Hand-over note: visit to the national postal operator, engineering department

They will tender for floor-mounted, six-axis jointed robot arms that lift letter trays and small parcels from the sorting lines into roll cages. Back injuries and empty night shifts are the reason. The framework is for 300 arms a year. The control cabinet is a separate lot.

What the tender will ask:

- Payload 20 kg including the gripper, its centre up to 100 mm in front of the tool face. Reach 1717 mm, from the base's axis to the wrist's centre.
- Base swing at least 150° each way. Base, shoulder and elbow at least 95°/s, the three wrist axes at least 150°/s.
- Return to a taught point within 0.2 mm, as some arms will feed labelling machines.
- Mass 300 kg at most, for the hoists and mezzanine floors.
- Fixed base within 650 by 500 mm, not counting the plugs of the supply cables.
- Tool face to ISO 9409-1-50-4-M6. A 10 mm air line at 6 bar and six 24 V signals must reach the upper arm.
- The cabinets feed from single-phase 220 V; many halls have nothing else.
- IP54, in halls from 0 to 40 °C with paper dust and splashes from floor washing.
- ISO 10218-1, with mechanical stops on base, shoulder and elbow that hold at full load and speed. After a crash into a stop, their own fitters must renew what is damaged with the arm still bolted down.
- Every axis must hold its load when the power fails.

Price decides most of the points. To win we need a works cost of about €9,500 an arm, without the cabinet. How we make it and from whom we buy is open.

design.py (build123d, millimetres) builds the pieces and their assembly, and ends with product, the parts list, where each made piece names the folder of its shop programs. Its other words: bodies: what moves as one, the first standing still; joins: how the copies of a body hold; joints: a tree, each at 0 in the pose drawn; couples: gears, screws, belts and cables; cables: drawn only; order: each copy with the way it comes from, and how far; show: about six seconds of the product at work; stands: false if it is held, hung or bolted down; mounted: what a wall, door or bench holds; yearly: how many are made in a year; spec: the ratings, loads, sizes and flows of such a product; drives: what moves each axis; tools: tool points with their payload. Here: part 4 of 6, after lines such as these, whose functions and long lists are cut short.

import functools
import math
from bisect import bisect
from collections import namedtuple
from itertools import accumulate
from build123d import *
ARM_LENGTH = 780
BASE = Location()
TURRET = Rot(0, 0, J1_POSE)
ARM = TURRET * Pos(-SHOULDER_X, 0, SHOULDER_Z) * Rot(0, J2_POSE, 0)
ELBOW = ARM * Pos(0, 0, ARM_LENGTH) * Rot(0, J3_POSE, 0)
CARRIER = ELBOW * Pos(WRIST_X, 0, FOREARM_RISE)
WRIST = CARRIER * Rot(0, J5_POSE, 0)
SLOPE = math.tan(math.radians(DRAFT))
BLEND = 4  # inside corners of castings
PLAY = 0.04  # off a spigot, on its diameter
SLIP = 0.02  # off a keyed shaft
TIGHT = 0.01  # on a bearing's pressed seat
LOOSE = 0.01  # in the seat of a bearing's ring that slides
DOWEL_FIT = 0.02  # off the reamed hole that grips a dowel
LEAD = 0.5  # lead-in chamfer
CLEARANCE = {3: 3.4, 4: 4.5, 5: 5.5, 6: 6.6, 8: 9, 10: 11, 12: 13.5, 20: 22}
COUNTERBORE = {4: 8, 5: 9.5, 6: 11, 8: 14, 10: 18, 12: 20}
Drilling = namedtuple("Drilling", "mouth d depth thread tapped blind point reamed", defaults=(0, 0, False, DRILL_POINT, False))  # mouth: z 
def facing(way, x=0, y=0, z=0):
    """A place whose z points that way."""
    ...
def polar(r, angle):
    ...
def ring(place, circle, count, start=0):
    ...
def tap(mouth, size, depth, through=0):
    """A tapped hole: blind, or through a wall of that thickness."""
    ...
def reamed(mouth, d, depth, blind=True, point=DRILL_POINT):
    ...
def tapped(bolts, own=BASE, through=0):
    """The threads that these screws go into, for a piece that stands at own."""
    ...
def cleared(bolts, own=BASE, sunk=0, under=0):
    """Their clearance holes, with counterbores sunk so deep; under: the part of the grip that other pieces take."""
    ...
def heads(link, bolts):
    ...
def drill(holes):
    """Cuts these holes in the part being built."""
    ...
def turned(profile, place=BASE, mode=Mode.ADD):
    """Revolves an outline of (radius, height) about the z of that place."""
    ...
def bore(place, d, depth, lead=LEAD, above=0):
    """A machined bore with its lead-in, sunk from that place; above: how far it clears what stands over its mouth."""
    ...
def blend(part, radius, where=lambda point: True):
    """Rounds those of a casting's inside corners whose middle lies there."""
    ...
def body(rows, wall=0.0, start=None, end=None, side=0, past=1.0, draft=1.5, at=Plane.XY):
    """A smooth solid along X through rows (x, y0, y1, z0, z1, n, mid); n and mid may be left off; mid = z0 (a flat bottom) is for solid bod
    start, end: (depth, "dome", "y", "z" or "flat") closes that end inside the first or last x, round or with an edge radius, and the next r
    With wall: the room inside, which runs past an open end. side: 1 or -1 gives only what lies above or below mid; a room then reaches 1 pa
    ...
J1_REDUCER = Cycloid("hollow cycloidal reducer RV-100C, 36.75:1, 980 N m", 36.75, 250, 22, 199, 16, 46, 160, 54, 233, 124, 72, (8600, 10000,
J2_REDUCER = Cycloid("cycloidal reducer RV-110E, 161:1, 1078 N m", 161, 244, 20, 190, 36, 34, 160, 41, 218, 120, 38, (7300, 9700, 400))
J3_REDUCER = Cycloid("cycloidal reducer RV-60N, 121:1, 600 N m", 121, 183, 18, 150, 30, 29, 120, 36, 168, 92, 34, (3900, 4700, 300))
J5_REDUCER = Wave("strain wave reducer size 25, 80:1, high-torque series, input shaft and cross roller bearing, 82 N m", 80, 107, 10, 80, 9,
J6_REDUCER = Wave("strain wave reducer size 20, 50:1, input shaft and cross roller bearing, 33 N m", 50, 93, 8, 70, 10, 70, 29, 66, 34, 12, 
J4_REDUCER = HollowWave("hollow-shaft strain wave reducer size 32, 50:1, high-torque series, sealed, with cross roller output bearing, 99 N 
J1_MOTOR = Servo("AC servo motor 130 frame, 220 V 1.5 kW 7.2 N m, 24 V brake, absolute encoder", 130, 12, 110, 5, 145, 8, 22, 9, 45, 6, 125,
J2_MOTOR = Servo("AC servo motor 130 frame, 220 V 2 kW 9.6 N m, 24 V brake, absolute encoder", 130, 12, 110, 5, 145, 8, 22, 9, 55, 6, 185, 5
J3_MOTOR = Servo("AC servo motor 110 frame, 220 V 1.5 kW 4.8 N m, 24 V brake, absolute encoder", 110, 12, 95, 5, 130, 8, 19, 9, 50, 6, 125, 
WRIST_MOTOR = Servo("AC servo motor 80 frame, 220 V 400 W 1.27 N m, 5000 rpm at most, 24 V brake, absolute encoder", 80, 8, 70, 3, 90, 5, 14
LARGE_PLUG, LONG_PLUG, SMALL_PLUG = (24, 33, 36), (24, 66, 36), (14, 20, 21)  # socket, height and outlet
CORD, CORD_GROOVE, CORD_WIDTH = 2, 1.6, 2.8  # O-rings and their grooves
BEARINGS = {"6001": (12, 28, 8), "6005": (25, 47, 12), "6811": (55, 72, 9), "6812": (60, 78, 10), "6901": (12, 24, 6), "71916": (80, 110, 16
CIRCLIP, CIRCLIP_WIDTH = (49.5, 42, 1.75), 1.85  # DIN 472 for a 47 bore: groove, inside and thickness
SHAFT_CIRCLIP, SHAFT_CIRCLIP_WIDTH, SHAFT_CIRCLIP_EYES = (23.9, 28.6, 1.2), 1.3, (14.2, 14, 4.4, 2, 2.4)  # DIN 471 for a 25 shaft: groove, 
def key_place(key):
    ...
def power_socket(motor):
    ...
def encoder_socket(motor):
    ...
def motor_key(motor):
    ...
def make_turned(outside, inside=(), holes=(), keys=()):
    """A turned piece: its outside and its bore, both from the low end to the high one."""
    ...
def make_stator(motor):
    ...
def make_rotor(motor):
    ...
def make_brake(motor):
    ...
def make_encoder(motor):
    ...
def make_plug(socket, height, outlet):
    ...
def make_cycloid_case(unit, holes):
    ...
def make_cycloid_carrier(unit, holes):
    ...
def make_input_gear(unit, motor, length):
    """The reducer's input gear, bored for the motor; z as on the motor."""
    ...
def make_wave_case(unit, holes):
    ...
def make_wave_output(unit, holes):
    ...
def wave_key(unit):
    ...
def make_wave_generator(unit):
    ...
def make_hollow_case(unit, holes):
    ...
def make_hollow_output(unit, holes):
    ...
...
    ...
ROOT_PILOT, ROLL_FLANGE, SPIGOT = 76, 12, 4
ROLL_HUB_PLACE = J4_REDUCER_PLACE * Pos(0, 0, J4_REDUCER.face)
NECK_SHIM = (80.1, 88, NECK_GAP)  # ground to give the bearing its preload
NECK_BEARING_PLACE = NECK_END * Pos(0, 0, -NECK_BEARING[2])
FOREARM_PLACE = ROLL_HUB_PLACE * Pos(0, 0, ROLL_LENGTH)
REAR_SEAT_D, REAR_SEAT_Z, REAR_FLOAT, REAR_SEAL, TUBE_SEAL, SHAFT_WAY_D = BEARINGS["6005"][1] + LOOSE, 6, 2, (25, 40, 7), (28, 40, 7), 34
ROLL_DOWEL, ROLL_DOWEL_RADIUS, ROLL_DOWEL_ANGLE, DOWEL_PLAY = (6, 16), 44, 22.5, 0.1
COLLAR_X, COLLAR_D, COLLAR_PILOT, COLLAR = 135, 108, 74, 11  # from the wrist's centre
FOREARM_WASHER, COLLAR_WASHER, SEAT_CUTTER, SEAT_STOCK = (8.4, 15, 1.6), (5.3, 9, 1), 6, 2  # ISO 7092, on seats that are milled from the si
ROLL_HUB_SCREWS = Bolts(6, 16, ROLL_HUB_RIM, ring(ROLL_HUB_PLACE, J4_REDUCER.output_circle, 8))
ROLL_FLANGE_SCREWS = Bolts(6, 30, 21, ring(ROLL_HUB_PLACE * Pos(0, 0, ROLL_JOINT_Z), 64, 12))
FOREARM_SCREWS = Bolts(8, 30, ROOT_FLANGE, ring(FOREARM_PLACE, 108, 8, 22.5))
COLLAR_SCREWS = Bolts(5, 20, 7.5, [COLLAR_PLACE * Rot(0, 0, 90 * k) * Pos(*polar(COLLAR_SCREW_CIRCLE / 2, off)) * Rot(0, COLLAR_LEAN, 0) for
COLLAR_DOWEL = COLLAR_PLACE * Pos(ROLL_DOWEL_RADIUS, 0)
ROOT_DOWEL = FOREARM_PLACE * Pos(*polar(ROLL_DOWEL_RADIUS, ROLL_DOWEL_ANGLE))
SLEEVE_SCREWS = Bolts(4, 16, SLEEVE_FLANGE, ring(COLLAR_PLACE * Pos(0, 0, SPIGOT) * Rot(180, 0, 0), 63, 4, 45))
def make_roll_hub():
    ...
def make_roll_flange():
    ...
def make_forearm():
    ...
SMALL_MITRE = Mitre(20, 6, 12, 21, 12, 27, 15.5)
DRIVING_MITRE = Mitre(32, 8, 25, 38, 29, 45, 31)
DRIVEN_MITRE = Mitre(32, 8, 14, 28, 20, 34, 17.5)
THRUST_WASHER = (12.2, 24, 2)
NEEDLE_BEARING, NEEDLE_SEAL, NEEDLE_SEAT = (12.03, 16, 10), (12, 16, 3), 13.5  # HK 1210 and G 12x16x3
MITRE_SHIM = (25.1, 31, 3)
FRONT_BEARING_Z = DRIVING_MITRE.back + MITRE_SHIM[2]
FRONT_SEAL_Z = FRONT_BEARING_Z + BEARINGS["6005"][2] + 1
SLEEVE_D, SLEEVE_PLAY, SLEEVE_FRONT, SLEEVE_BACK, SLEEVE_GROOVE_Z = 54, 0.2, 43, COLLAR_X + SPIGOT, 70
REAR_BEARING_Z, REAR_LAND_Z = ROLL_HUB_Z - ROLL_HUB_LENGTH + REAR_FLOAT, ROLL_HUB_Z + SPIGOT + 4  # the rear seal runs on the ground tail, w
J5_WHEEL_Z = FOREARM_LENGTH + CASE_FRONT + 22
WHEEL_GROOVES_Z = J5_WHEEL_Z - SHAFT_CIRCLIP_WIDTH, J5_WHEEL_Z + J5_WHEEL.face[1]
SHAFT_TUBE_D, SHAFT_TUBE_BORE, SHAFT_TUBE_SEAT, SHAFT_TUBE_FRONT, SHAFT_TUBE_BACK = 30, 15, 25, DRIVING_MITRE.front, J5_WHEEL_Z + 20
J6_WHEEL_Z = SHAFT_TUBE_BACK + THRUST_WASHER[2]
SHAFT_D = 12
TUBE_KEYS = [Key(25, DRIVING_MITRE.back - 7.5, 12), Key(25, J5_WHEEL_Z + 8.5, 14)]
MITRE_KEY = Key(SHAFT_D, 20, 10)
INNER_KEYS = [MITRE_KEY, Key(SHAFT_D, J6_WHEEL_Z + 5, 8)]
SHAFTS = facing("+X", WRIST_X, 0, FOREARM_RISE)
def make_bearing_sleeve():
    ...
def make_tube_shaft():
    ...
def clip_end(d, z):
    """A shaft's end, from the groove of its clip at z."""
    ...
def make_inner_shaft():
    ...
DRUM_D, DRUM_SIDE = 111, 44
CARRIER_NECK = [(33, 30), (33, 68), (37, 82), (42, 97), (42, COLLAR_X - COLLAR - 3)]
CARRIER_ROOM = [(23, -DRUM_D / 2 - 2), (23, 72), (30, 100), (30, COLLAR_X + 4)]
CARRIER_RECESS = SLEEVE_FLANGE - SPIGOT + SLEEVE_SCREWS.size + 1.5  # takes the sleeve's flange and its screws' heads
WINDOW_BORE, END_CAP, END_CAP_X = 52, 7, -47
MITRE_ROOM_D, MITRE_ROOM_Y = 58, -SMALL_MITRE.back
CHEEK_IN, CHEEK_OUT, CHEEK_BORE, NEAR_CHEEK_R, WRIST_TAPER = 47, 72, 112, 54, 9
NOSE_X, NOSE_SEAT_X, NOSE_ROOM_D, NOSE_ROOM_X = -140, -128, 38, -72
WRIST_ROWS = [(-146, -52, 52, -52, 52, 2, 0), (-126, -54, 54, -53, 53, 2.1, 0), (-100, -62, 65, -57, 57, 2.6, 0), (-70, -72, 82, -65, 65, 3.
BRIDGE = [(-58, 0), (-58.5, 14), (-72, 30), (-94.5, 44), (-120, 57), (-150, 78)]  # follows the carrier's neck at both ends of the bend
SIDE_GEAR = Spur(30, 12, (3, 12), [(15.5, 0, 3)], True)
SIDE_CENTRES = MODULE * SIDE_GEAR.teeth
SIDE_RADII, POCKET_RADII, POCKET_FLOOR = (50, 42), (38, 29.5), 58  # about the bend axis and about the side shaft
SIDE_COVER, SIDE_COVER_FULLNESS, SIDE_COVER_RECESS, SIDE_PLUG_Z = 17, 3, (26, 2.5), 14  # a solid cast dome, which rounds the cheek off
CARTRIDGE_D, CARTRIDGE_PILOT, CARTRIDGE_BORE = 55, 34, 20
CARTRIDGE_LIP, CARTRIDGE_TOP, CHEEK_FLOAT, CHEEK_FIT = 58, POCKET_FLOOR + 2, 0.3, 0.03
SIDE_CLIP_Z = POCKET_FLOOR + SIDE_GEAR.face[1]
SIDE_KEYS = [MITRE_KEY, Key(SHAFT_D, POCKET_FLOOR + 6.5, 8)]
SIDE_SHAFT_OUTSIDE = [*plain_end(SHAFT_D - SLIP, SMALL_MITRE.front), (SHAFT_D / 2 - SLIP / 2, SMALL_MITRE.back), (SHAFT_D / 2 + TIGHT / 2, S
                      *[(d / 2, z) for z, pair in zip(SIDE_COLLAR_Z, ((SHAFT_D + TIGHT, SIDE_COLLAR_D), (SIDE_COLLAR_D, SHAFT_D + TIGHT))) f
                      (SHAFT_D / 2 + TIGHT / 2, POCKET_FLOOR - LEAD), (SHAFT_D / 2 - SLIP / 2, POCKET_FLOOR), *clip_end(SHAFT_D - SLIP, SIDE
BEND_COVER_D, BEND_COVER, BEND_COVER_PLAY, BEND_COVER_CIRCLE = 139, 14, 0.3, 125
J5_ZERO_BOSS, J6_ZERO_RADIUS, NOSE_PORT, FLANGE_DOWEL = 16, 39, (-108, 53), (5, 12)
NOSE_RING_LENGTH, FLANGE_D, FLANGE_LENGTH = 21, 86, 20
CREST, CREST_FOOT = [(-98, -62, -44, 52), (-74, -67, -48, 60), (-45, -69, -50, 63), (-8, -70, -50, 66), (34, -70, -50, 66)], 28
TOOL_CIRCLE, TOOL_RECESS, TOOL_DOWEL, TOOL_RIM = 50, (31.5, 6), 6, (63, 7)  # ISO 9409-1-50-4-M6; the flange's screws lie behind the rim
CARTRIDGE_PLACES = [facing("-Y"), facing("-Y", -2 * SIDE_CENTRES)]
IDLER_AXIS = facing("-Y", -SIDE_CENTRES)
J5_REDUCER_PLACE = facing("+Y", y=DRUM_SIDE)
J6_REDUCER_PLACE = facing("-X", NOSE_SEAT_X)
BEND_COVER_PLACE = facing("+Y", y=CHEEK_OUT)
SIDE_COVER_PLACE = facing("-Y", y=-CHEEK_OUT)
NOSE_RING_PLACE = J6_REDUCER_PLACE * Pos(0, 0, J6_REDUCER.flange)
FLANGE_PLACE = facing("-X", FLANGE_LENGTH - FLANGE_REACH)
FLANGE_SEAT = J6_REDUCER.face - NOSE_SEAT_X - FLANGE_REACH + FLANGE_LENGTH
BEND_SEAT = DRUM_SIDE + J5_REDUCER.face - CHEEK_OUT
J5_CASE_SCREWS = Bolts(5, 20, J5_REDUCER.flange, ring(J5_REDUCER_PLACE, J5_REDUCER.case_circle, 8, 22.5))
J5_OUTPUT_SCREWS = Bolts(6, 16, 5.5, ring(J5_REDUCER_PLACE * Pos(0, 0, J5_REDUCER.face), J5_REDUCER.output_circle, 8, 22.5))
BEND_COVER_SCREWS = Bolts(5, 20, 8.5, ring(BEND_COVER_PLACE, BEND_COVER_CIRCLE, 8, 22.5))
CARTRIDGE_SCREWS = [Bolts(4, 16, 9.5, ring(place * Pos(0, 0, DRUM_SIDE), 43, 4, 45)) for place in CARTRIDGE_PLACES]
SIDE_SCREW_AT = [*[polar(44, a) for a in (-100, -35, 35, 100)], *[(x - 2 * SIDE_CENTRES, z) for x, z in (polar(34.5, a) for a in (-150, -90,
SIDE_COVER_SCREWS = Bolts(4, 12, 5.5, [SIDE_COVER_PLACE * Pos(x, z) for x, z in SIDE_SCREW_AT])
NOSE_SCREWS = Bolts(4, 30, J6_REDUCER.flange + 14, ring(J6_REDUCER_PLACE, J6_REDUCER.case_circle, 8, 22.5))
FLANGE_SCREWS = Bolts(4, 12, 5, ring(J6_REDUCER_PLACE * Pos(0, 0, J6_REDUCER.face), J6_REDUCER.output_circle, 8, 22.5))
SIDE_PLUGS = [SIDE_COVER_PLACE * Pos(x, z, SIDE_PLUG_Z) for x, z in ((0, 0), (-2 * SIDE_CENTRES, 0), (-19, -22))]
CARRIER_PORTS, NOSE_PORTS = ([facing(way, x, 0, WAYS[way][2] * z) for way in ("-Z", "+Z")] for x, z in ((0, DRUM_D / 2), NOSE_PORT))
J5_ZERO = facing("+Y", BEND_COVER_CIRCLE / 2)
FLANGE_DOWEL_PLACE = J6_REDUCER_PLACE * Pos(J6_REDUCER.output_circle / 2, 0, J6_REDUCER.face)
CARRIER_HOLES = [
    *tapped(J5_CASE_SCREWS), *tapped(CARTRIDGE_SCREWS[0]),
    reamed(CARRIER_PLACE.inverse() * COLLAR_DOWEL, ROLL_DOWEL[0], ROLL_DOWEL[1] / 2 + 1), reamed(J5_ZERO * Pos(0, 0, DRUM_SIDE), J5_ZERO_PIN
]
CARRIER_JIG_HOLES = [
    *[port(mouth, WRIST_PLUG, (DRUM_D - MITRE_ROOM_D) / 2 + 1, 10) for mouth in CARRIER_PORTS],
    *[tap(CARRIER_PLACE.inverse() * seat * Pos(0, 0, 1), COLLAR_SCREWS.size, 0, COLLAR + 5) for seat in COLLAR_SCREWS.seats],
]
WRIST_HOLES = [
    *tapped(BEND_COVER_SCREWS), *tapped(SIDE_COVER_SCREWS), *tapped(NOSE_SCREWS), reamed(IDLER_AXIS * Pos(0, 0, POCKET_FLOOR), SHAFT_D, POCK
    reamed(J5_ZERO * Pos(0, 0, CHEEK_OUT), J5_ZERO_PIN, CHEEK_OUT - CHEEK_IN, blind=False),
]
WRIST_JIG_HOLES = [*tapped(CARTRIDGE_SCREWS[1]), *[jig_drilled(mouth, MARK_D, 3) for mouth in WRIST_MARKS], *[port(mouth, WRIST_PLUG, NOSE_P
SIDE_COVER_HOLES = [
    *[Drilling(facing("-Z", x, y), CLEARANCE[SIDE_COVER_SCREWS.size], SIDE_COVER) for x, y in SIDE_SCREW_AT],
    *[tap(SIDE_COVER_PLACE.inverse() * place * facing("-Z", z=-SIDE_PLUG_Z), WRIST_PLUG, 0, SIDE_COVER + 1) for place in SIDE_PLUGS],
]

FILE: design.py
SIDE_COVER_SEATS = [Drilling(Pos(x, y, SIDE_COVER), COUNTERBORE[SIDE_COVER_SCREWS.size], SIDE_COVER - SIDE_COVER_SCREWS.grip) for x, y in SIDE_SCREW_AT]


@functools.cache
def carrier_casting(stock=0):
    """The wrist carrier as it leaves the sand, parted through the forearm's axis, without its core."""
    with BuildPart() as part:
        with BuildSketch(Plane.XY):
            with BuildLine():
                neck = [(x, r) for r, x in CARRIER_NECK]
                Polyline(neck[3], neck[4], (COLLAR_X - COLLAR, COLLAR_D / 2 - 2), (COLLAR_X - COLLAR + 2, COLLAR_D / 2), (COLLAR_X + 5, COLLAR_D / 2), (COLLAR_X + 5, 0), (neck[0][0], 0), *neck[:2])
                Spline(*neck[1:4], tangents=((1, 0), (1, 0)))
            make_face()
        revolve(axis=Axis.X)
        with BuildSketch():
            Polygon((0, -COLLAR_D), (COLLAR_X + 0.6 * stock, -COLLAR_D), (COLLAR_X + 1.4 * stock, 0), (COLLAR_X + 0.6 * stock, COLLAR_D), (0, COLLAR_D), align=None)
        extrude(amount=COLLAR_D, both=True, mode=Mode.INTERSECT)
        half, r = DRUM_SIDE + stock, DRUM_D / 2
        turned([(0, -half), (r - SLOPE * half, -half), (r, 0), (r - SLOPE * half, half), (0, half)], facing("+Y"))
        blend(part, BLEND, lambda p: p.X < DRUM_D)
        with BuildSketch(Plane(J5_ZERO).offset(DRUM_SIDE / 2)):
            SlotCenterPoint((-J5_ZERO_BOSS / 2, 0), (0, 0), J5_ZERO_BOSS + 2)
        extrude(amount=DRUM_SIDE / 2 + stock, taper=3)
    return part.part


def carrier_room():
    with BuildPart() as part:
        turned([(0, CARRIER_ROOM[0][1]), *CARRIER_ROOM, (0, CARRIER_ROOM[-1][1])], facing("+X"))
    return part.part


def make_wrist_carrier():
    front = -DRUM_D / 2 - 1
    with BuildPart() as part:
        add(carrier_casting())
        add(carrier_room(), mode=Mode.SUBTRACT)
        bore(facing("-X", front), WINDOW_BORE, DRIVING_MITRE.back - front, 0)
        bore(facing("+X", COLLAR_X), SLEEVE_D, COLLAR_X - SLEEVE_FRONT + 2, 0)
        bore(facing("+X", COLLAR_X), COLLAR_PILOT, CARRIER_RECESS)
        bore(J5_REDUCER_PLACE, J5_REDUCER.inner_d, J5_REDUCER.inner + 1)
        bore(J5_REDUCER_PLACE, MITRE_ROOM_D, DRUM_SIDE - MITRE_ROOM_Y, 0)
        bore(facing("-Y", y=-DRUM_SIDE), CARTRIDGE_PILOT, DRUM_SIDE)
        drill(CARRIER_HOLES + CARRIER_JIG_HOLES)
    return part.part


def side_outline(plane, radii):
    """The outline round the two side shafts."""
    far, (big, small) = -2 * SIDE_CENTRES, radii
    angle = 90 + math.degrees(math.asin((big - small) / -far))
    (x0, y0), (x1, y1) = polar(big, angle), polar(small, angle)
    with BuildSketch(plane) as outline:
        with BuildLine():
            ThreePointArc((x0, -y0), (big, 0), (x0, y0))
            Line((x0, y0), (far + x1, y1))
            ThreePointArc((far + x1, y1), (far - small, 0), (far + x1, -y1))
            Line((far + x1, -y1), (x0, -y0))
        make_face()
    return outline.sketch


def waisted(width, slope, reach=160):
    """A slab along x between two faces that are width apart at z = 0 and lean out by slope."""
    with BuildPart() as part:
        with BuildSketch(Plane.YZ):
            wide = width / 2 + slope * 90
            Polygon((width / 2, 0), (wide, 90), (-wide, 90), (-width / 2, 0), (-wide, -90), (wide, -90), align=None)
        extrude(amount=reach, both=True)
    return part.part


@functools.cache
def wrist_casting(stock=0):
    """The forked wrist body as it leaves the sand, parted in the plane of its two axes, without its cores."""
    with BuildPart() as part:
        add(body(WRIST_ROWS, end=(WRIST_ROWS[-1][0], "y")))
        extrude(side_outline(Plane(facing("-Y", y=-20)), SIDE_RADII), amount=CHEEK_OUT - 5)
        with BuildSketch(across(CHEEK_OUT + 10)):
            SlotCenterPoint((NOSE_X / 2, 0), (0, 0), 2 * (NEAR_CHEEK_R + (2 * CHEEK_OUT + 10) * math.tan(math.radians(WRIST_TAPER))))
        extrude(amount=2 * CHEEK_OUT + 20, taper=WRIST_TAPER, mode=Mode.INTERSECT)
        with BuildPart(mode=Mode.INTERSECT):
            add(waisted(2 * (CHEEK_OUT + 1.3 * stock), -SLOPE * bool(stock)))
            with BuildSketch(Plane.XZ):
                Polygon((NOSE_X - 1.3 * stock, 0), *[(x, z) for x, z in ((NOSE_X - 0.5 * stock, -85), (90, -85), (90, 85), (NOSE_X - 0.5 * stock, 85))], align=None)
            extrude(amount=100, both=True, mode=Mode.INTERSECT)
        with BuildPart(mode=Mode.SUBTRACT):
            with BuildSketch(Plane.XZ):
                Polygon(*[(x, -z) for x, z in BRIDGE], (100, -BRIDGE[-1][1]), (100, BRIDGE[-1][1]), *BRIDGE[:0:-1], align=None)
            extrude(amount=CHEEK_OUT, both=True)
            add(waisted(2 * CHEEK_IN, SLOPE), mode=Mode.INTERSECT)
        add(body([(x, y0, y1, CREST_FOOT - 16, top, 2.6, CREST_FOOT) for x, y0, y1, top in CREST], start=(20, "dome"), end=(CREST[-1][0] + 4, "dome"), draft=3))
    return part.part


def make_wrist_body():
    _, outside, width = BEARINGS["6811"]
    cross, side = (place * Pos(0, 0, POCKET_FLOOR) for place in CARTRIDGE_PLACES)
    with BuildPart() as part:
        add(wrist_casting())
        bore(BEND_COVER_PLACE, CHEEK_BORE, CHEEK_OUT - CHEEK_IN + 1)
        extrude(side_outline(Plane(SIDE_COVER_PLACE), POCKET_RADII), amount=POCKET_FLOOR - CHEEK_OUT, mode=Mode.SUBTRACT)
        bore(cross, outside - CHEEK_FIT, width)
        bore(cross, outside - 6, POCKET_FLOOR - CHEEK_IN + 1, 0)
        bore(side, CARTRIDGE_D + 1, POCKET_FLOOR - DRUM_SIDE, 0)
        bore(CARTRIDGE_PLACES[1] * Pos(0, 0, DRUM_SIDE), CARTRIDGE_PILOT, DRUM_SIDE - 1)
        bore(facing("-X", NOSE_X), J6_REDUCER.flange_d + 1, NOSE_SEAT_X - NOSE_X)
        bore(J6_REDUCER_PLACE, J6_REDUCER.inner_d, J6_REDUCER.inner + 1)
        bore(J6_REDUCER_PLACE, NOSE_ROOM_D, NOSE_ROOM_X - NOSE_SEAT_X, 0)
        drill(WRIST_HOLES + WRIST_JIG_HOLES)
    return part.part


@functools.cache
def side_cover_casting(stock=0):
    """The side cover as it leaves the sand, parted at its joint face."""
    (big, small), far = SIDE_RADII, -2 * SIDE_CENTRES
    rows = [(x, -r, r, -SIDE_COVER, SIDE_COVER, SIDE_COVER_FULLNESS, 0) for x, r in ((far - small, small), (far / 2, (big + small) / 2), (big, big))]
    with BuildPart() as part:
        add(body(rows, start=(small, "z"), end=(big, "z"), side=1, draft=3))
        if stock:
            extrude(part.faces().sort_by(Axis.Z)[0], amount=stock, dir=(0, 0, -1))
    return part.part


def side_recess():
    """Room for the ends of the three shafts."""
    with BuildSketch() as outline:
        SlotCenterPoint((-SIDE_CENTRES, 0), (0, 0), SIDE_COVER_RECESS[0])
    return outline.sketch


def make_side_cover():
    with BuildPart() as part:
        add(side_cover_casting())
        extrude(side_recess(), amount=SIDE_COVER_RECESS[1], mode=Mode.SUBTRACT)
        drill(SIDE_COVER_HOLES + SIDE_COVER_SEATS)
    return part.part


def cartridge_profile():
    _, outside, width = BEARINGS["6901"]
    pilot, r, seat, low = (CARTRIDGE_PILOT - PLAY) / 2, (CARTRIDGE_D - SLIP) / 2, (outside - TIGHT) / 2, SMALL_MITRE.back
    lip, under = CARTRIDGE_LIP / 2, POCKET_FLOOR + CHEEK_FLOAT
    return ([(pilot - LEAD, low), (pilot, low + LEAD), (pilot, DRUM_SIDE), (r - LEAD, DRUM_SIDE), (r, DRUM_SIDE + LEAD), (r, under), (lip, under), (lip, CARTRIDGE_TOP - 0.3), (lip - 0.3, CARTRIDGE_TOP)],
            [(seat + 0.3, low), (seat, low + 0.3), (seat, low + width), (CARTRIDGE_BORE / 2, low + width), (CARTRIDGE_BORE / 2, POCKET_FLOOR - width), (seat, POCKET_FLOOR - width), (seat, CARTRIDGE_TOP - 0.3), (seat + 0.3, CARTRIDGE_TOP)])


CARTRIDGE_HOLES = cleared(CARTRIDGE_SCREWS[0], CARTRIDGE_PLACES[0], sunk=CARTRIDGE_TOP - DRUM_SIDE - CARTRIDGE_SCREWS[0].grip)


def make_cartridge():
    return make_turned(*cartridge_profile(), CARTRIDGE_HOLES)


def make_side_shaft():
    return make_turned(SIDE_SHAFT_OUTSIDE, keys=SIDE_KEYS)


def make_side_gear():
    return make_spur(SIDE_GEAR)


def make_idler():
    return make_spur(IDLER)


def stud_outside():
    """The idler's stud: its pressed end, its collar, the bearing's seat and the groove of its clip."""
    press, collar, bearing, foot = SHAFT_D / 2 + 0.02, 8, SIDE_CLIP_Z - BEARINGS["6001"][2], CHEEK_IN + 1
    return [(press - LEAD, foot), (press, foot + 1), (press, POCKET_FLOOR), (collar, POCKET_FLOOR), (collar, bearing), ((SHAFT_D - LOOSE) / 2, bearing), *clip_end(SHAFT_D - LOOSE, SIDE_CLIP_Z)]


IDLER_STUD = stud_outside()


def make_idler_stud():
    return make_turned(IDLER_STUD)


def bend_cover_profile():
    """The outside, and the floor of its two recesses from the spigot's end inward."""
    pilot, r, seat = (CHEEK_BORE - BEND_COVER_PLAY) / 2, BEND_COVER_D / 2, J5_REDUCER.output / 2
    return ([(pilot - LEAD, -SPIGOT), (pilot, LEAD - SPIGOT), (pilot, 0), (r, 0), (r, BEND_COVER - 1.5), (r - 1.5, BEND_COVER)],
            [(pilot - 6, -SPIGOT), (pilot - 6, 0), (seat + LEAD, 0), (seat, LEAD), (seat, BEND_SEAT), (0, BEND_SEAT), (0, BEND_COVER)])


BEND_COVER_HOLES = [
    *cleared(BEND_COVER_SCREWS, BEND_COVER_PLACE, sunk=BEND_COVER - BEND_COVER_SCREWS.grip), *cleared(J5_OUTPUT_SCREWS, BEND_COVER_PLACE, sunk=BEND_COVER - BEND_SEAT - J5_OUTPUT_SCREWS.grip),
    Drilling(Pos(BEND_COVER_CIRCLE / 2, 0, BEND_COVER), CLEARANCE[J5_ZERO_PIN], BEND_COVER),
]


def make_bend_cover():
    return make_turned(*bend_cover_profile(), BEND_COVER_HOLES)


NOSE_RING_OUTSIDE = [(J6_REDUCER.flange_d / 2 - LEAD, 0), (J6_REDUCER.flange_d / 2, LEAD), (J6_REDUCER.flange_d / 2, NOSE_RING_LENGTH - LEAD), (J6_REDUCER.flange_d / 2 - LEAD, NOSE_RING_LENGTH)]
NOSE_RING_INSIDE = [(J6_REDUCER.outer_d / 2 + 0.6, 0), (J6_REDUCER.outer_d / 2 + 0.1, LEAD), (J6_REDUCER.outer_d / 2 + 0.1, NOSE_RING_LENGTH)]
NOSE_RING_HOLES = [*cleared(NOSE_SCREWS, NOSE_RING_PLACE, sunk=J6_REDUCER.flange + NOSE_RING_LENGTH - NOSE_SCREWS.grip, under=J6_REDUCER.flange), reamed(Pos(0, J6_ZERO_RADIUS, NOSE_RING_LENGTH), J6_ZERO_PIN, 8)]


def make_nose_ring():
    return make_turned(NOSE_RING_OUTSIDE, NOSE_RING_INSIDE, NOSE_RING_HOLES)


def flange_profile():
    r, seat, recess, floor = FLANGE_D / 2, J6_REDUCER.output / 2, TOOL_RECESS[0] / 2, FLANGE_LENGTH - TOOL_RECESS[1]
    rim, step = TOOL_RIM[0] / 2, FLANGE_LENGTH - TOOL_RIM[1]
    return ([(r - LEAD, 0), (r, LEAD), (r, step - 1), (r - 1, step), (rim, step), (rim, FLANGE_LENGTH - LEAD), (rim - LEAD, FLANGE_LENGTH)],
            [(seat + LEAD, 0), (seat, LEAD), (seat, FLANGE_SEAT), (10, FLANGE_SEAT), (10, floor), (recess, floor), (recess, FLANGE_LENGTH - LEAD), (recess + LEAD, FLANGE_LENGTH)])


FLANGE_HOLES = [
    *cleared(FLANGE_SCREWS, FLANGE_PLACE, sunk=FLANGE_LENGTH - FLANGE_SEAT - FLANGE_SCREWS.grip),
    *[tap(mouth, 6, 12) for mouth in ring(Pos(0, 0, FLANGE_LENGTH), TOOL_CIRCLE, 4, 45)], reamed(Pos(0, -TOOL_CIRCLE / 2, FLANGE_LENGTH), TOOL_DOWEL, 9),
    reamed(Pos(J6_REDUCER.output_circle / 2, 0, FLANGE_LENGTH), FLANGE_DOWEL[0] - DOWEL_FIT, FLANGE_LENGTH - FLANGE_SEAT, blind=False), reamed(Pos(0, J6_ZERO_RADIUS, FLANGE_LENGTH - TOOL_RIM[1]), J6_ZERO_PIN, FLANGE_LENGTH - TOOL_RIM[1], blind=False),
]


def make_tool_flange():
    return make_turned(*flange_profile(), FLANGE_HOLES)


# ---------------------------------------------------------------- where the turning parts stand, with their teeth in mesh
J1_MOTOR_AT, J2_MOTOR_AT, J3_MOTOR_AT = TURRET * J1_MOTOR_PLACE, TURRET * J2_MOTOR_PLACE, ELBOW * J3_MOTOR_PLACE
J4_SERVO_AT, J5_SERVO_AT, J6_SERVO_AT = WRIST_SERVOS_AT = [ELBOW * place for place in WRIST_MOTOR_PLACES]
J1_UNIT_AT, J2_UNIT_AT, J3_UNIT_AT = TURRET * J1_REDUCER_PLACE, TURRET * J2_REDUCER_PLACE, ELBOW * J3_REDUCER_PLACE
J1_WHEEL_AT, J1_SPUR_RATIO = meshed(J1_MOTOR_AT, J1_PINION.teeth, Pos(0, 0, J1_WHEEL_Z), J1_WHEEL.teeth)

J4_WHEEL_AT, J4_SPUR_RATIO = meshed(J4_SERVO_AT, J4_PINION.teeth, ELBOW * J4_WHEEL_PLACE, J4_WHEEL.teeth)
J4_UNIT_AT, J4_GENERATOR_AT = ELBOW * J4_REDUCER_PLACE, J4_WHEEL_AT * J4_WHEEL_PLACE.inverse() * J4_REDUCER_PLACE
TUBE_AT, J5_SPUR_RATIO = meshed(J5_SERVO_AT, J5_PINION.teeth, ELBOW * SHAFTS, J5_WHEEL.teeth)
J5_INPUT_AT, J5_MITRE_RATIO = meshed(TUBE_AT, DRIVING_MITRE.teeth, CARRIER * facing("+Y"), DRIVEN_MITRE.teeth)
INNER_AT, J6_SPUR_RATIO = meshed(J6_SERVO_AT, J6_PINION.teeth, ELBOW * SHAFTS, J6_WHEEL.teeth)
CROSS_AT, CROSS_RATIO = meshed(INNER_AT, SMALL_MITRE.teeth, CARRIER * CARTRIDGE_PLACES[0], SMALL_MITRE.teeth)
IDLER_AT, IDLER_RATIO = meshed(CROSS_AT, SIDE_GEAR.teeth, WRIST * IDLER_AXIS, IDLER.teeth)
SIDE_AT, SIDE_RATIO = meshed(IDLER_AT, IDLER.teeth, WRIST * CARTRIDGE_PLACES[1], SIDE_GEAR.teeth)
J6_INPUT_AT, J6_MITRE_RATIO = meshed(SIDE_AT, SMALL_MITRE.teeth, WRIST * facing("-X", -2 * SIDE_CENTRES), SMALL_MITRE.teeth)
J5_GENERATOR_AT, J6_GENERATOR_AT = J5_INPUT_AT * Pos(0, 0, DRUM_SIDE), J6_INPUT_AT * Pos(0, 0, -2 * SIDE_CENTRES - NOSE_SEAT_X)
CARTRIDGES_AT, SIDE_SHAFTS_AT = [CARRIER * CARTRIDGE_PLACES[0], WRIST * CARTRIDGE_PLACES[1]], [CROSS_AT, SIDE_AT]
SMALL_MITRES_AT = [INNER_AT, CROSS_AT, SIDE_AT, J6_INPUT_AT]
TUBE_BEARING_Z = (FRONT_BEARING_Z, REAR_BEARING_Z)
CARTRIDGE_BEARING_Z = (SMALL_MITRE.back, POCKET_FLOOR - BEARINGS["6901"][2])
CHEEK_BEARING_Z = POCKET_FLOOR - BEARINGS["6811"][2]
IDLER_CLIP_AT = IDLER_AT * Pos(0, 0, SIDE_CLIP_Z)
# Each motor with the turn of its power plug and of its encoder plug
SERVOS = [(J1_MOTOR_AT, J1_MOTOR, 0, 0), (J2_MOTOR_AT, J2_MOTOR, 0, 0), (J3_MOTOR_AT, J3_MOTOR, 180, 180), (J4_SERVO_AT, WRIST_MOTOR, 0, 0), (J5_SERVO_AT, WRIST_MOTOR, 90, 90), (J6_SERVO_AT, WRIST_MOTOR, 0, 0)]
POWER_PLUGS = [at * power_socket(motor) * Pos(0, 0, 2) * Rot(0, 0, turn) for at, motor, turn, _ in SERVOS]
ENCODER_PLUGS = [at * encoder_socket(motor) * Rot(0, 0, turn) for at, motor, _, turn in SERVOS]
BUNDLE = [(u, w + TRUNK_SHIFT, d) for u, w, d in TRUNK] + TURRET_LEADS  # all seven lines, about the J1 axis
GLAND_LEADS = [(*tuple(Plane(GLAND_PLACE).to_local_coords(looped(u, w)[-1][0]))[:2], d) for u, w, d in BUNDLE]
GREASE_PLUGS_AT = [J1_FILL, TURRET * J1_VENT, TURRET * J2_FILL, *(ARM * mouth for mouth in HUB_FILLS), ELBOW * CASE_FILL, ELBOW * CASE_VENT * Pos(0, 0, -6), ELBOW * J3_VENT]
WRIST_PLUGS_AT = [*(WRIST * place for place in SIDE_PLUGS), *(WRIST * place * Pos(0, 0, -5) for place in NOSE_PORTS), *(CARRIER * place * Pos(0, 0, -1) for place in CARRIER_PORTS)]
BULKHEADS = [(AIR_INLET, BOX_SHEET), (ELBOW * AIR_OUTLET, JUNCTION_WALL), (ELBOW * USER_SOCKET, JUNCTION_WALL)]
BONDS_AT = [BASE_BOND, ARM * ARM_BOND, ELBOW * ELBOW_BOND, ELBOW * JUNCTION_BOND * Pos(0, 0, JUNCTION_WALL)]
# Seals open toward their grease
FRONT_SEAL_AT, REAR_SEAL_AT = ELBOW * SHAFTS * Pos(0, 0, FRONT_SEAL_Z), ELBOW * ROLL_HUB_PLACE * Pos(0, 0, -SPIGOT)
SHEET_HEADS = [*heads(BASE, TRAY_SCREWS), *(at for bolts in HUB_COVER_SCREWS for at in heads(ARM, bolts)), *heads(ELBOW, JUNCTION_SCREWS)]
NEEDLE_SEALS_AT = [TUBE_AT * end * Pos(0, 0, NEEDLE_SEAT - NEEDLE_SEAL[2]) for end in (Pos(0, 0, SHAFT_TUBE_FRONT), facing("-Z", z=SHAFT_TUBE_BACK))]
WASHER_M20, NUT_M10 = (21, 37, 3), (10, 16, 8.4)  # ISO 7089, ISO 4032
CARRIER_WASHERS = [(13, 24, 2.5), (10.5, 20, 2)]  # ISO 7089, 300 HV: the hubs, in T6, bear the screws' preload under them

# The holes of the bought reducers, in their own frames
J1_CASE_HOLES = cleared(J1_UNDER_SCREWS._replace(seats=[seat * Rot(180, 0, 0) for seat in J1_CASE_SEATS]), J1_REDUCER_PLACE)
J1_CARRIER_HOLES = tapped(J1_CARRIER_SCREWS, J1_REDUCER_PLACE)
J2_CARRIER_PLACE, J3_CARRIER_PLACE = facing("+Y", y=J2_SEAT_Y), facing("+Y", 0, J3_SEAT_Y, ARM_LENGTH)
J2_CARRIER_HOLES, J3_CARRIER_HOLES = tapped(CARRIER_SCREWS[0], J2_CARRIER_PLACE), tapped(CARRIER_SCREWS[1], J3_CARRIER_PLACE)
J5_OUTPUT_HOLES = tapped(J5_OUTPUT_SCREWS, J5_REDUCER_PLACE)
J6_OUTPUT_HOLES = [*tapped(FLANGE_SCREWS, J6_REDUCER_PLACE), Drilling(J6_REDUCER_PLACE.inverse() * FLANGE_DOWEL_PLACE, FLANGE_DOWEL[0] + DOWEL_PLAY, FLANGE_DOWEL[1] / 2 + 1, blind=True)]
J4_OUTPUT_HOLES, J4_INPUT_HOLES = tapped(ROLL_HUB_SCREWS, J4_REDUCER_PLACE), tapped(J4_WHEEL_SCREWS, J4_WHEEL_PLACE.inverse() * J4_REDUCER_PLACE, through=J4_REDUCER.input_seat - J4_REDUCER.flange - 1)


def up(z):
    return Pos(0, 0, z)


def screw(bolts, button=False):
    return make_screw(bolts.size, bolts.length, button)


def keyed(at, key):
    return at * key_place(key) * make_key(key.shaft, key.length)


def set_screw_at(at, bore_d, z, length):
    return at * facing("+Y", 0, bore_d / 2 + length, z)


def body_ring(at, d, z):
    """The O-ring in the groove of a reducer's body, whose far side lies at z."""
    return at * up(z + CORD_WIDTH / 2) * make_o_ring(d - 2 * CORD)


def face_ring(at, bore_d, z=0):
    return at * up(z - CORD_GROOVE / 2) * make_o_ring(bore_d)


if __name__ == "__main__":
    assembly = Compound(children=[
        BASE * make_base(),  # Base-1
        *[seat * up(ANCHOR_FACE_Z) * make_ring(*WASHER_M20) for seat in ANCHORS.seats],  # Anchor washer
        *[at * up(WASHER_M20[2]) * screw(ANCHORS) for at in heads(BASE, ANCHORS)],  # Anchor screw
        up(TRAY_RECESS - BOX_SHEET) * make_harness_tray(),  # Harness tray-1
        *[at * make_ring(*WASHER_M5) for at in SHEET_HEADS],  # Lock washer
        *[at * up(WASHER_M5[2]) * screw(TRAY_SCREWS, True) for at in heads(BASE, TRAY_SCREWS)],  # Tray screw
        GLAND_PLATE_PLACE * make_gland_plate(),  # Gland plate-1
        GLAND_PLACE * make_harness_gland(GLAND_LEADS),  # Harness gland-1
        GLAND_PLACE * up(-BOX_SHEET - GLAND_NUT) * make_nut(GLAND_THREAD, GLAND_HEX, GLAND_NUT),  # Gland nut-1
        GLAND_PLATE_PLACE * up(BOX_SHEET + (GASKET - GASKET_SHEET) / 2) * make_box_gasket(),  # Box gasket-1
        *[at * make_ring(*GASKET_SPACER) for at in [seat * up(BOX_SHEET) for seat in BOX_SCREWS.seats] + LID_SCREWS.seats],  # Gasket spacer
        BASE * make_connector_box(),  # Connector box-1
        up(BOX_TOP - BOX_SHEET) * make_box_top(),  # Box top-1
        up(BOX_BOTTOM) * make_box_bottom(),  # Box bottom-1
        *[at * screw(BOX_SCREWS) for at in heads(BASE, BOX_SCREWS)],  # Box screw
        *[at * make_clinch_nut() for at in CLINCH_PLACES],  # Clinch nut
        POWER_INLET * make_inlet(POWER_POLES),  # Power inlet-1
        SIGNAL_INLET * make_round_socket(),  # Signal inlet-1
        SIGNAL_INLET * up(-BOX_SHEET - UNION_NUT) * make_nut(SOCKET_THREAD, SOCKET_HEX, UNION_NUT),  # Socket nut-1
        *[at * screw(INLET_SCREWS) for at in heads(BASE, INLET_SCREWS)],  # Inlet screw
        *[at * make_bulkhead(AIR_TUBE) for at, _ in BULKHEADS[:2]],  # Air union
        BULKHEADS[2][0] * make_bulkhead(8),  # User socket-1
        *[at * up(-wall - UNION_NUT) * make_nut(UNION_THREAD, UNION_HEX, UNION_NUT) for at, wall in BULKHEADS],  # Bulkhead nut
        EARTH_PLACE * make_screw(EARTH_D, 16),  # Earth screw-1
        *[at * make_ring(*WASHER_M6) for at in [*BONDS_AT, EARTH_PLACE * up(-BOX_SHEET - WASHER_M6[2])]],  # Earth washer
        *[at * up(WASHER_M6[2]) * make_screw(*BOND_SCREW) for at in BONDS_AT],  # Bond screw
        *[at * up(-NUT_M6[2]) * make_nut(*NUT_M6) for at in (EARTH_PLACE * up(-BOX_SHEET - WASHER_M6[2]), ELBOW * ELBOW_BOND * up(-JUNCTION_WALL))],  # Earth nut
        HATCH_PLACE * up((GASKET - GASKET_SHEET) / 2) * make_lid_gasket(),  # Lid gasket-1
        LID_PLACE * make_box_lid(),  # Box lid-1
        *[at * screw(LID_SCREWS, True) for at in heads(BASE, LID_SCREWS)],  # Lid screw
        *[seat * up(-STANDOFF) * make_ring(3, STANDOFF_D, STANDOFF) for seat in BOARD_SCREWS.seats],  # Standoff
        BOARD_PLACE * make_battery_board(),  # Battery board-1
        *[at * screw(BOARD_SCREWS) for at in heads(BASE, BOARD_SCREWS)],  # Board screw
        TUBE_PLACE * make_cable_tube(),  # Cable tube-1
        TUBE_PLACE * make_tube_liner(),  # Tube liner-1
        body_ring(TUBE_PLACE, TUBE_D, TUBE_GROOVE_Z),  # Cable tube ring-1
        *[at * screw(TUBE_SCREWS) for at in heads(BASE, TUBE_SCREWS)],  # Tube screw
        J1_REDUCER_PLACE * make_cycloid_carrier(J1_REDUCER, J1_CARRIER_HOLES),  # J1 reducer carrier-1
        face_ring(J1_REDUCER_PLACE, J1_REDUCER.hole + 12, J1_REDUCER.face),  # J1 carrier ring-1
        *[at * screw(J1_CARRIER_SCREWS) for at in heads(BASE, J1_CARRIER_SCREWS)],  # J1 carrier screw
        TURRET * make_turret(),  # Turret-1
        J1_UNIT_AT * make_cycloid_case(J1_REDUCER, J1_CASE_HOLES),  # J1 reducer case-1
        body_ring(J1_UNIT_AT, J1_REDUCER.body, -9),  # J1 case ring-1
        *[at * screw(J1_TOP_SCREWS) for at in heads(TURRET, J1_TOP_SCREWS)],  # J1 top screw
        *[TURRET * seat * up(-J1_REDUCER.flange - NUT_M10[2]) * make_nut(*NUT_M10) for seat in J1_TOP_SCREWS.seats],  # J1 top nut
        *[at * screw(J1_UNDER_SCREWS) for at in heads(TURRET, J1_UNDER_SCREWS)],  # J1 under screw
        J1_WHEEL_AT * make_j1_input_sleeve(),  # J1 reducer input-1
        J1_WHEEL_AT * make_j1_centre_gear(),  # J1 centre gear-1
        *[at * screw(J1_WHEEL_SCREWS) for at in heads(J1_WHEEL_AT, J1_WHEEL_SCREWS)],  # J1 centre screw
        up(J1_BEARING_Z) * make_thin_inner("6812"),  # J1 bearing inner-1
        up(J1_BEARING_Z) * make_thin_outer("6812"),  # J1 bearing outer-1
        up(J1_SEAL_Z) * make_lip_seal(*J1_SEAL),  # Tube seal-1
        J1_MOTOR_AT * make_stator(J1_MOTOR),  # J1 stator-1
        J1_MOTOR_AT * make_rotor(J1_MOTOR),  # J1 rotor-1
        J1_MOTOR_AT * make_brake(J1_MOTOR),  # J1 brake-1
        J1_MOTOR_AT * make_encoder(J1_MOTOR),  # J1 encoder-1
        keyed(J1_MOTOR_AT, motor_key(J1_MOTOR)),  # J1 motor key-1
        J1_MOTOR_AT * make_j1_pinion(),  # J1 pinion-1
        J1_MOTOR_AT * up(J1_PINION.face[1]) * make_j1_end_washer(),  # J1 end washer-1
        J1_MOTOR_AT * up(J1_PINION.face[1] + END_WASHER) * make_ring(*WASHER_M6),  # J1 lock washer-1
        J1_MOTOR_AT * up(J1_PINION.face[1] + END_WASHER + WASHER_M6[2]) * make_screw(6, 16),  # J1 end screw-1
        *[at * screw(J1_MOTOR_SCREWS) for at in heads(TURRET, J1_MOTOR_SCREWS)],  # J1 motor screw
        *[face_ring(at, J1_MOTOR.pilot + 3) for at in (J1_MOTOR_AT, J2_MOTOR_AT)],  # Large motor ring
        J2_UNIT_AT * make_cycloid_case(J2_REDUCER, cleared(J2_CASE_SCREWS, J2_REDUCER_PLACE)),  # J2 reducer case-1
        body_ring(J2_UNIT_AT, J2_REDUCER.body, -9),  # J2 case ring-1
        *[at * screw(J2_CASE_SCREWS) for at in heads(TURRET, J2_CASE_SCREWS)],  # J2 case screw
        J2_MOTOR_AT * make_stator(J2_MOTOR),  # J2 stator-1
        J2_MOTOR_AT * make_rotor(J2_MOTOR),  # J2 rotor-1
        J2_MOTOR_AT * make_brake(J2_MOTOR),  # J2 brake-1
        J2_MOTOR_AT * make_encoder(J2_MOTOR),  # J2 encoder-1
        keyed(J2_MOTOR_AT, motor_key(J2_MOTOR)),  # J2 motor key-1
        J2_MOTOR_AT * make_input_gear(J2_REDUCER, J2_MOTOR, J2_INPUT_LENGTH),  # J2 reducer input-1
        J2_MOTOR_AT * up(J2_INPUT_LENGTH) * make_screw(6, 60),  # J2 end screw-1
        *[at * screw(J2_MOTOR_SCREWS) for at in heads(TURRET, J2_MOTOR_SCREWS)],  # J2 motor screw
        TURRET * STOP_PIN_PLACE * up(STOP_PAD_Z) * make_stop_pad(),  # Stop pad-1
        TURRET * STOP_PIN_PLACE * make_stop_pin(),  # Stop pin-1
        *[at * screw(STOP_PIN_SCREWS) for at in heads(TURRET, STOP_PIN_SCREWS)],  # Stop pin screw
        *[TURRET * seat * make_crush_post() for seat in CRUSH_POST_SCREWS.seats],  # Crush post
        *[at * screw(CRUSH_POST_SCREWS) for at in heads(TURRET, CRUSH_POST_SCREWS)],  # Crush post screw
        ELBOW * ELBOW_POST_PLACE * make_elbow_crush_post(),  # Elbow crush post-1
        *[at * screw(ELBOW_POST_SCREW) for at in heads(ELBOW, ELBOW_POST_SCREW)],  # Elbow post screw
        ELBOW * ELBOW_BUFFER_PLACE * make_elbow_buffer(),  # Elbow buffer-1
        *[at * make_set_screw(GREASE_PLUG, 10) for at in GREASE_PLUGS_AT],  # Grease plug
        TURRET * LEAD_CLAMP_PLACE * make_lead_clamp(),  # Lead clamp-1
        *[at * screw(LEAD_CLAMP_SCREWS) for at in heads(TURRET, LEAD_CLAMP_SCREWS)],  # Lead clamp screw
        TURRET * HARNESS_WINDOW * make_conduit_gland(),  # Conduit gland-1
        *[at * screw(WINDOW_SCREWS) for at in heads(TURRET, WINDOW_SCREWS)],  # Conduit gland screw
        ARM * make_lower_arm(),  # Lower arm-1
        ARM * J2_CARRIER_PLACE * make_cycloid_carrier(J2_REDUCER, J2_CARRIER_HOLES),  # J2 reducer carrier-1
        face_ring(ARM * J2_CARRIER_PLACE, J2_REDUCER.hole + 12, J2_REDUCER.face),  # J2 carrier ring-1
        *[at * make_ring(*CARRIER_WASHERS[0]) for at in heads(ARM, CARRIER_SCREWS[0])],  # J2 carrier washer
        *[at * up(CARRIER_WASHERS[0][2]) * screw(CARRIER_SCREWS[0]) for at in heads(ARM, CARRIER_SCREWS[0])],  # J2 carrier screw
        ARM * J3_CARRIER_PLACE * make_cycloid_carrier(J3_REDUCER, J3_CARRIER_HOLES),  # J3 reducer carrier-1
        face_ring(ARM * J3_CARRIER_PLACE, J3_REDUCER.hole + 12, J3_REDUCER.face),  # J3 carrier ring-1
        *[at * make_ring(*CARRIER_WASHERS[1]) for at in heads(ARM, CARRIER_SCREWS[1])],  # J3 carrier washer
        *[at * up(CARRIER_WASHERS[1][2]) * screw(CARRIER_SCREWS[1]) for at in heads(ARM, CARRIER_SCREWS[1])],  # J3 carrier screw
        ARM * HUB_COVER_PLACES[0] * make_shoulder_cover(),  # Shoulder cover-1
        ARM * HUB_COVER_PLACES[1] * make_elbow_cover(),  # Elbow cover-1
        *[at * up(WASHER_M5[2]) * screw(bolts, True) for bolts in HUB_COVER_SCREWS for at in heads(ARM, bolts)],  # Hub cover screw
        ARM * STOP_PLACES[0] * make_stop_block(),  # Stop block-1
        ARM * STOP_PLACES[1] * make_elbow_stop_block(),  # Elbow stop block-1
        *[ARM * place * up(-STOP_DOWEL_DEPTH) * make_dowel(*SHOULDER_BLOCK.dowel) for place in STOP_DOWEL_PLACES[0]],  # Stop block dowel
        *[ARM * place * up(-STOP_DOWEL_DEPTH) * make_dowel(*ELBOW_BLOCK.dowel) for place in STOP_DOWEL_PLACES[1]],  # Elbow stop dowel
        *[at * screw(STOP_SCREWS) for at in heads(ARM, STOP_SCREWS)],  # Stop block screw
        *[ARM * place * make_cap(CORE_HOLE_D, 10, CORE_PLUG_D - 1) for place in PLUG_PLACES],  # Core plug
        *[ARM * place * make_conduit_clamp() for place in CLAMP_PADS],  # Conduit clamp
        *[at * screw(CLAMP_SCREWS) for at in heads(ARM, CLAMP_SCREWS)],  # Conduit clamp screw
        ELBOW * make_elbow_housing(),  # Elbow housing-1
        J3_UNIT_AT * make_cycloid_case(J3_REDUCER, cleared(J3_CASE_SCREWS, J3_REDUCER_PLACE)),  # J3 reducer case-1
        body_ring(J3_UNIT_AT, J3_REDUCER.body, -9),  # J3 case ring-1
        *[at * screw(J3_CASE_SCREWS) for at in heads(ELBOW, J3_CASE_SCREWS)],  # J3 case screw
        J3_MOTOR_AT * make_stator(J3_MOTOR),  # J3 stator-1
        J3_MOTOR_AT * make_rotor(J3_MOTOR),  # J3 rotor-1
        J3_MOTOR_AT * make_brake(J3_MOTOR),  # J3 brake-1
        J3_MOTOR_AT * make_encoder(J3_MOTOR),  # J3 encoder-1
        keyed(J3_MOTOR_AT, motor_key(J3_MOTOR)),  # J3 motor key-1
        J3_MOTOR_AT * make_input_gear(J3_REDUCER, J3_MOTOR, J3_INPUT_LENGTH),  # J3 reducer input-1
        J3_MOTOR_AT * up(J3_INPUT_LENGTH) * make_screw(6, 50),  # J3 end screw-1
        face_ring(J3_MOTOR_AT, J3_MOTOR.pilot + 3),  # J3 motor ring-1
        *[at * screw(J3_MOTOR_SCREWS) for at in heads(ELBOW, J3_MOTOR_SCREWS)],  # J3 motor screw

        *[at * make_stator(WRIST_MOTOR) for at in WRIST_SERVOS_AT],  # Wrist stator
        *[at * make_rotor(WRIST_MOTOR) for at in WRIST_SERVOS_AT],  # Wrist rotor
        *[at * make_brake(WRIST_MOTOR) for at in WRIST_SERVOS_AT],  # Wrist brake
        *[at * make_encoder(WRIST_MOTOR) for at in WRIST_SERVOS_AT],  # Wrist encoder
        *[keyed(at, motor_key(WRIST_MOTOR)) for at in WRIST_SERVOS_AT],  # Wrist motor key
        *[face_ring(at, WRIST_MOTOR.pilot + 3) for at in WRIST_SERVOS_AT],  # Wrist motor ring
        J4_SERVO_AT * make_j4_pinion(),  # J4 pinion-1
        J5_SERVO_AT * make_j5_pinion(),  # J5 pinion-1
        J6_SERVO_AT * make_j6_pinion(),  # J6 pinion-1
        *[at * up(gear.face[1]) * make_wrist_end_washer() for at, gear in ((J4_SERVO_AT, J4_PINION), (J5_SERVO_AT, J5_PINION))],  # Wrist end washer
        J4_SERVO_AT * up(J4_PINION.face[1] + END_WASHER) * make_screw(5, 40),  # J4 end screw-1
        J5_SERVO_AT * up(J5_PINION.face[1] + END_WASHER) * make_screw(5, 25),  # J5 end screw-1
        set_screw_at(J6_SERVO_AT, J6_PINION.bore, J6_PINION_HOLES[0].mouth.position.Z, 6) * make_set_screw(4, 6),  # J6 pinion screw-1
        *[at * screw(WRIST_MOTOR_SCREWS) for at in heads(ELBOW, WRIST_MOTOR_SCREWS)],  # Wrist motor screw
        *[at * make_plug(*LARGE_PLUG) for at in POWER_PLUGS[:2]],  # Large power plug
        POWER_PLUGS[2] * make_plug(*LONG_PLUG),  # Long power plug-1
        *[at * make_plug(*SMALL_PLUG) for at in POWER_PLUGS[3:]],  # Small power plug
        *[at * make_plug(*SMALL_PLUG) for at in ENCODER_PLUGS],  # Encoder plug
        ELBOW * JUNCTION_PLACE * make_junction_box(),  # Junction box-1
        *[at * up(WASHER_M5[2]) * screw(JUNCTION_SCREWS) for at in heads(ELBOW, JUNCTION_SCREWS)],  # Junction screw
        ELBOW * TRUNK_PLACE * make_trunk_socket(),  # Trunk socket-1
        *[at * screw(SOCKET_SCREWS) for at in heads(ELBOW, SOCKET_SCREWS)],  # Socket screw
        ELBOW * TRUNK_PLACE * make_trunk_plug(),  # Trunk plug-1
        ELBOW * HOOD_ENTRY * make_hood_gland(),  # Hood gland-1
        ELBOW * JUNCTION_LID_PLACE * make_junction_lid(),  # Junction lid-1
        *[at * screw(JUNCTION_LID_SCREWS) for at in heads(ELBOW, JUNCTION_LID_SCREWS)],  # Junction lid screw
        ELBOW * LEAD_EXIT * make_grommet(LEAD_GROMMET, JUNCTION_WALL, LEADS),  # Lead grommet-1
        ELBOW * ELBOW_CLAMP_PLACE * make_elbow_clamp(),  # Elbow clamp-1
        *[at * screw(ELBOW_CLAMP_SCREWS) for at in heads(ELBOW, ELBOW_CLAMP_SCREWS)],  # Elbow clamp screw
        *[ELBOW * facing("-X", CASE_FRONT + DOWEL[1] / 2, y, z) * make_dowel(*DOWEL) for y, z in CASE_DOWEL_AT],  # Case dowel
        ELBOW * make_gear_cover(),  # Gear cover-1
        *[at * screw(CASE_SCREWS) for at in heads(ELBOW, CASE_SCREWS)],  # Gear cover screw
        J4_UNIT_AT * make_hollow_case(J4_REDUCER, cleared(J4_CASE_SCREWS, J4_REDUCER_PLACE)),  # J4 reducer case-1
        J4_UNIT_AT * make_hollow_output(J4_REDUCER, J4_OUTPUT_HOLES),  # J4 reducer output-1
        J4_GENERATOR_AT * make_hollow_generator(J4_REDUCER, J4_INPUT_HOLES),  # J4 wave generator-1
        body_ring(J4_UNIT_AT, J4_REDUCER.body_d, 9),  # J4 case ring-1
        face_ring(J4_UNIT_AT, J4_REDUCER.pilot + 10, J4_REDUCER.face),  # J4 output ring-1
        *[at * screw(J4_CASE_SCREWS) for at in heads(ELBOW, J4_CASE_SCREWS)],  # J4 case screw
        J4_WHEEL_AT * make_j4_wheel(),  # J4 wheel-1
        *[at * screw(J4_WHEEL_SCREWS) for at in heads(J4_WHEEL_AT, J4_WHEEL_SCREWS)],  # J4 wheel screw
        ELBOW * ROLL_HUB_PLACE * make_roll_hub(),  # Roll hub-1
        *[at * screw(ROLL_HUB_SCREWS) for at in heads(ELBOW, ROLL_HUB_SCREWS)],  # Roll hub screw
        REAR_SEAL_AT * make_lip_seal(*REAR_SEAL),  # Roll hub seal-1
        ELBOW * NECK_BEARING_PLACE * make_thin_inner("71916"),  # Neck bearing inner-1
        ELBOW * NECK_BEARING_PLACE * make_thin_outer("71916"),  # Neck bearing outer-1
        ELBOW * NECK_END * make_ring(*NECK_SHIM),  # Neck shim-1
        ELBOW * ROLL_HUB_PLACE * make_roll_flange(),  # Roll flange-1
        *[at * screw(ROLL_FLANGE_SCREWS) for at in heads(ELBOW, ROLL_FLANGE_SCREWS)],  # Roll flange screw
        *[ELBOW * place * up(-ROLL_DOWEL[1] / 2) * make_dowel(*ROLL_DOWEL) for place in (ROOT_DOWEL, COLLAR_DOWEL)],  # Roll dowel
        ELBOW * FOREARM_PLACE * make_forearm(),  # Forearm-1
        *[at * make_ring(*FOREARM_WASHER) for at in heads(ELBOW, FOREARM_SCREWS)],  # Forearm washer
        *[at * up(FOREARM_WASHER[2]) * screw(FOREARM_SCREWS) for at in heads(ELBOW, FOREARM_SCREWS)],  # Forearm screw
        CARRIER * make_wrist_carrier(),  # Wrist carrier-1
        *[at * make_ring(*COLLAR_WASHER) for at in heads(ELBOW, COLLAR_SCREWS)],  # Collar washer
        *[at * up(COLLAR_WASHER[2]) * screw(COLLAR_SCREWS) for at in heads(ELBOW, COLLAR_SCREWS)],  # Collar screw
        ELBOW * SHAFTS * make_bearing_sleeve(),  # Bearing sleeve-1
        body_ring(ELBOW * SHAFTS, SLEEVE_D, SLEEVE_GROOVE_Z),  # Sleeve ring-1
        *[at * screw(SLEEVE_SCREWS) for at in heads(ELBOW, SLEEVE_SCREWS)],  # Sleeve screw
        ELBOW * SHAFTS * up(FRONT_BEARING_Z - CIRCLIP[2]) * make_circlip(),  # Circlip-1
        FRONT_SEAL_AT * make_lip_seal(*TUBE_SEAL),  # Tube shaft seal-1
        CARRIER * facing("-X", END_CAP_X) * make_cap(WINDOW_BORE, END_CAP),  # End cap-1
        TUBE_AT * make_tube_shaft(),  # Tube shaft-1
        *[TUBE_AT * up(z) * make_inner_ring("6005") for z in TUBE_BEARING_Z],  # Tube bearing inner
        *[TUBE_AT * up(z) * make_outer_ring("6005") for z in TUBE_BEARING_Z],  # Tube bearing outer
        keyed(TUBE_AT, TUBE_KEYS[0]),  # Driving mitre key-1
        keyed(TUBE_AT, TUBE_KEYS[1]),  # J5 wheel key-1
        TUBE_AT * make_mitre(DRIVING_MITRE),  # Driving mitre gear-1
        TUBE_AT * up(DRIVING_MITRE.back) * make_ring(*MITRE_SHIM),  # Mitre shim-1
        TUBE_AT * up(J5_WHEEL_Z) * make_j5_wheel(),  # J5 wheel-1
        *[TUBE_AT * up(z) * make_shaft_circlip() for z in (J5_WHEEL_Z - SHAFT_CIRCLIP[2], WHEEL_GROOVES_Z[1])],  # Wheel circlip
        *[TUBE_AT * up(z) * make_ring(*NEEDLE_BEARING) for z in (SHAFT_TUBE_FRONT, SHAFT_TUBE_BACK - NEEDLE_BEARING[2])],  # Needle bearing
        *[at * make_seal_ring(*NEEDLE_SEAL) for at in NEEDLE_SEALS_AT],  # Inner shaft seal
        *[TUBE_AT * up(z) * make_ring(*THRUST_WASHER) for z in (SMALL_MITRE.back, SHAFT_TUBE_BACK)],  # Thrust washer
        INNER_AT * make_inner_shaft(),  # Inner shaft-1
        keyed(INNER_AT, INNER_KEYS[1]),  # J6 wheel key-1
        INNER_AT * up(J6_WHEEL_Z) * make_j6_wheel(),  # J6 wheel-1
        *[at * make_mitre(SMALL_MITRE) for at in SMALL_MITRES_AT],  # Small mitre gear
        *[keyed(at, MITRE_KEY) for at in SMALL_MITRES_AT[:3]] + [keyed(J6_GENERATOR_AT, wave_key(J6_REDUCER))],  # Small mitre key
        *[set_screw_at(at, SMALL_MITRE.bore, mitre_screw(SMALL_MITRE).position.Z, 4) * make_set_screw(4, 4) for at in SMALL_MITRES_AT],  # Small mitre screw
        J5_INPUT_AT * make_mitre(DRIVEN_MITRE),  # Driven mitre gear-1
        keyed(J5_GENERATOR_AT, wave_key(J5_REDUCER)),  # Driven mitre key-1
        *[set_screw_at(at, gear.bore, mitre_screw(gear).position.Z, 6) * make_set_screw(4, 6) for at, gear in ((TUBE_AT, DRIVING_MITRE), (J5_INPUT_AT, DRIVEN_MITRE))],  # Large mitre screw
        CARRIER * J5_REDUCER_PLACE * make_wave_case(J5_REDUCER, cleared(J5_CASE_SCREWS, J5_REDUCER_PLACE)),  # J5 reducer case-1
        J5_GENERATOR_AT * make_wave_generator(J5_REDUCER),  # J5 wave generator-1
        WRIST * J5_REDUCER_PLACE * make_wave_output(J5_REDUCER, J5_OUTPUT_HOLES),  # J5 reducer output-1
        body_ring(CARRIER * J5_REDUCER_PLACE, J5_REDUCER.inner_d, -5),  # J5 case ring-1
        *[at * screw(J5_CASE_SCREWS) for at in heads(CARRIER, J5_CASE_SCREWS)],  # J5 case screw
        WRIST * make_wrist_body(),  # Wrist body-1
        WRIST * BEND_COVER_PLACE * make_bend_cover(),  # Bend cover-1
        *[at * screw(BEND_COVER_SCREWS) for at in heads(WRIST, BEND_COVER_SCREWS)],  # Bend cover screw
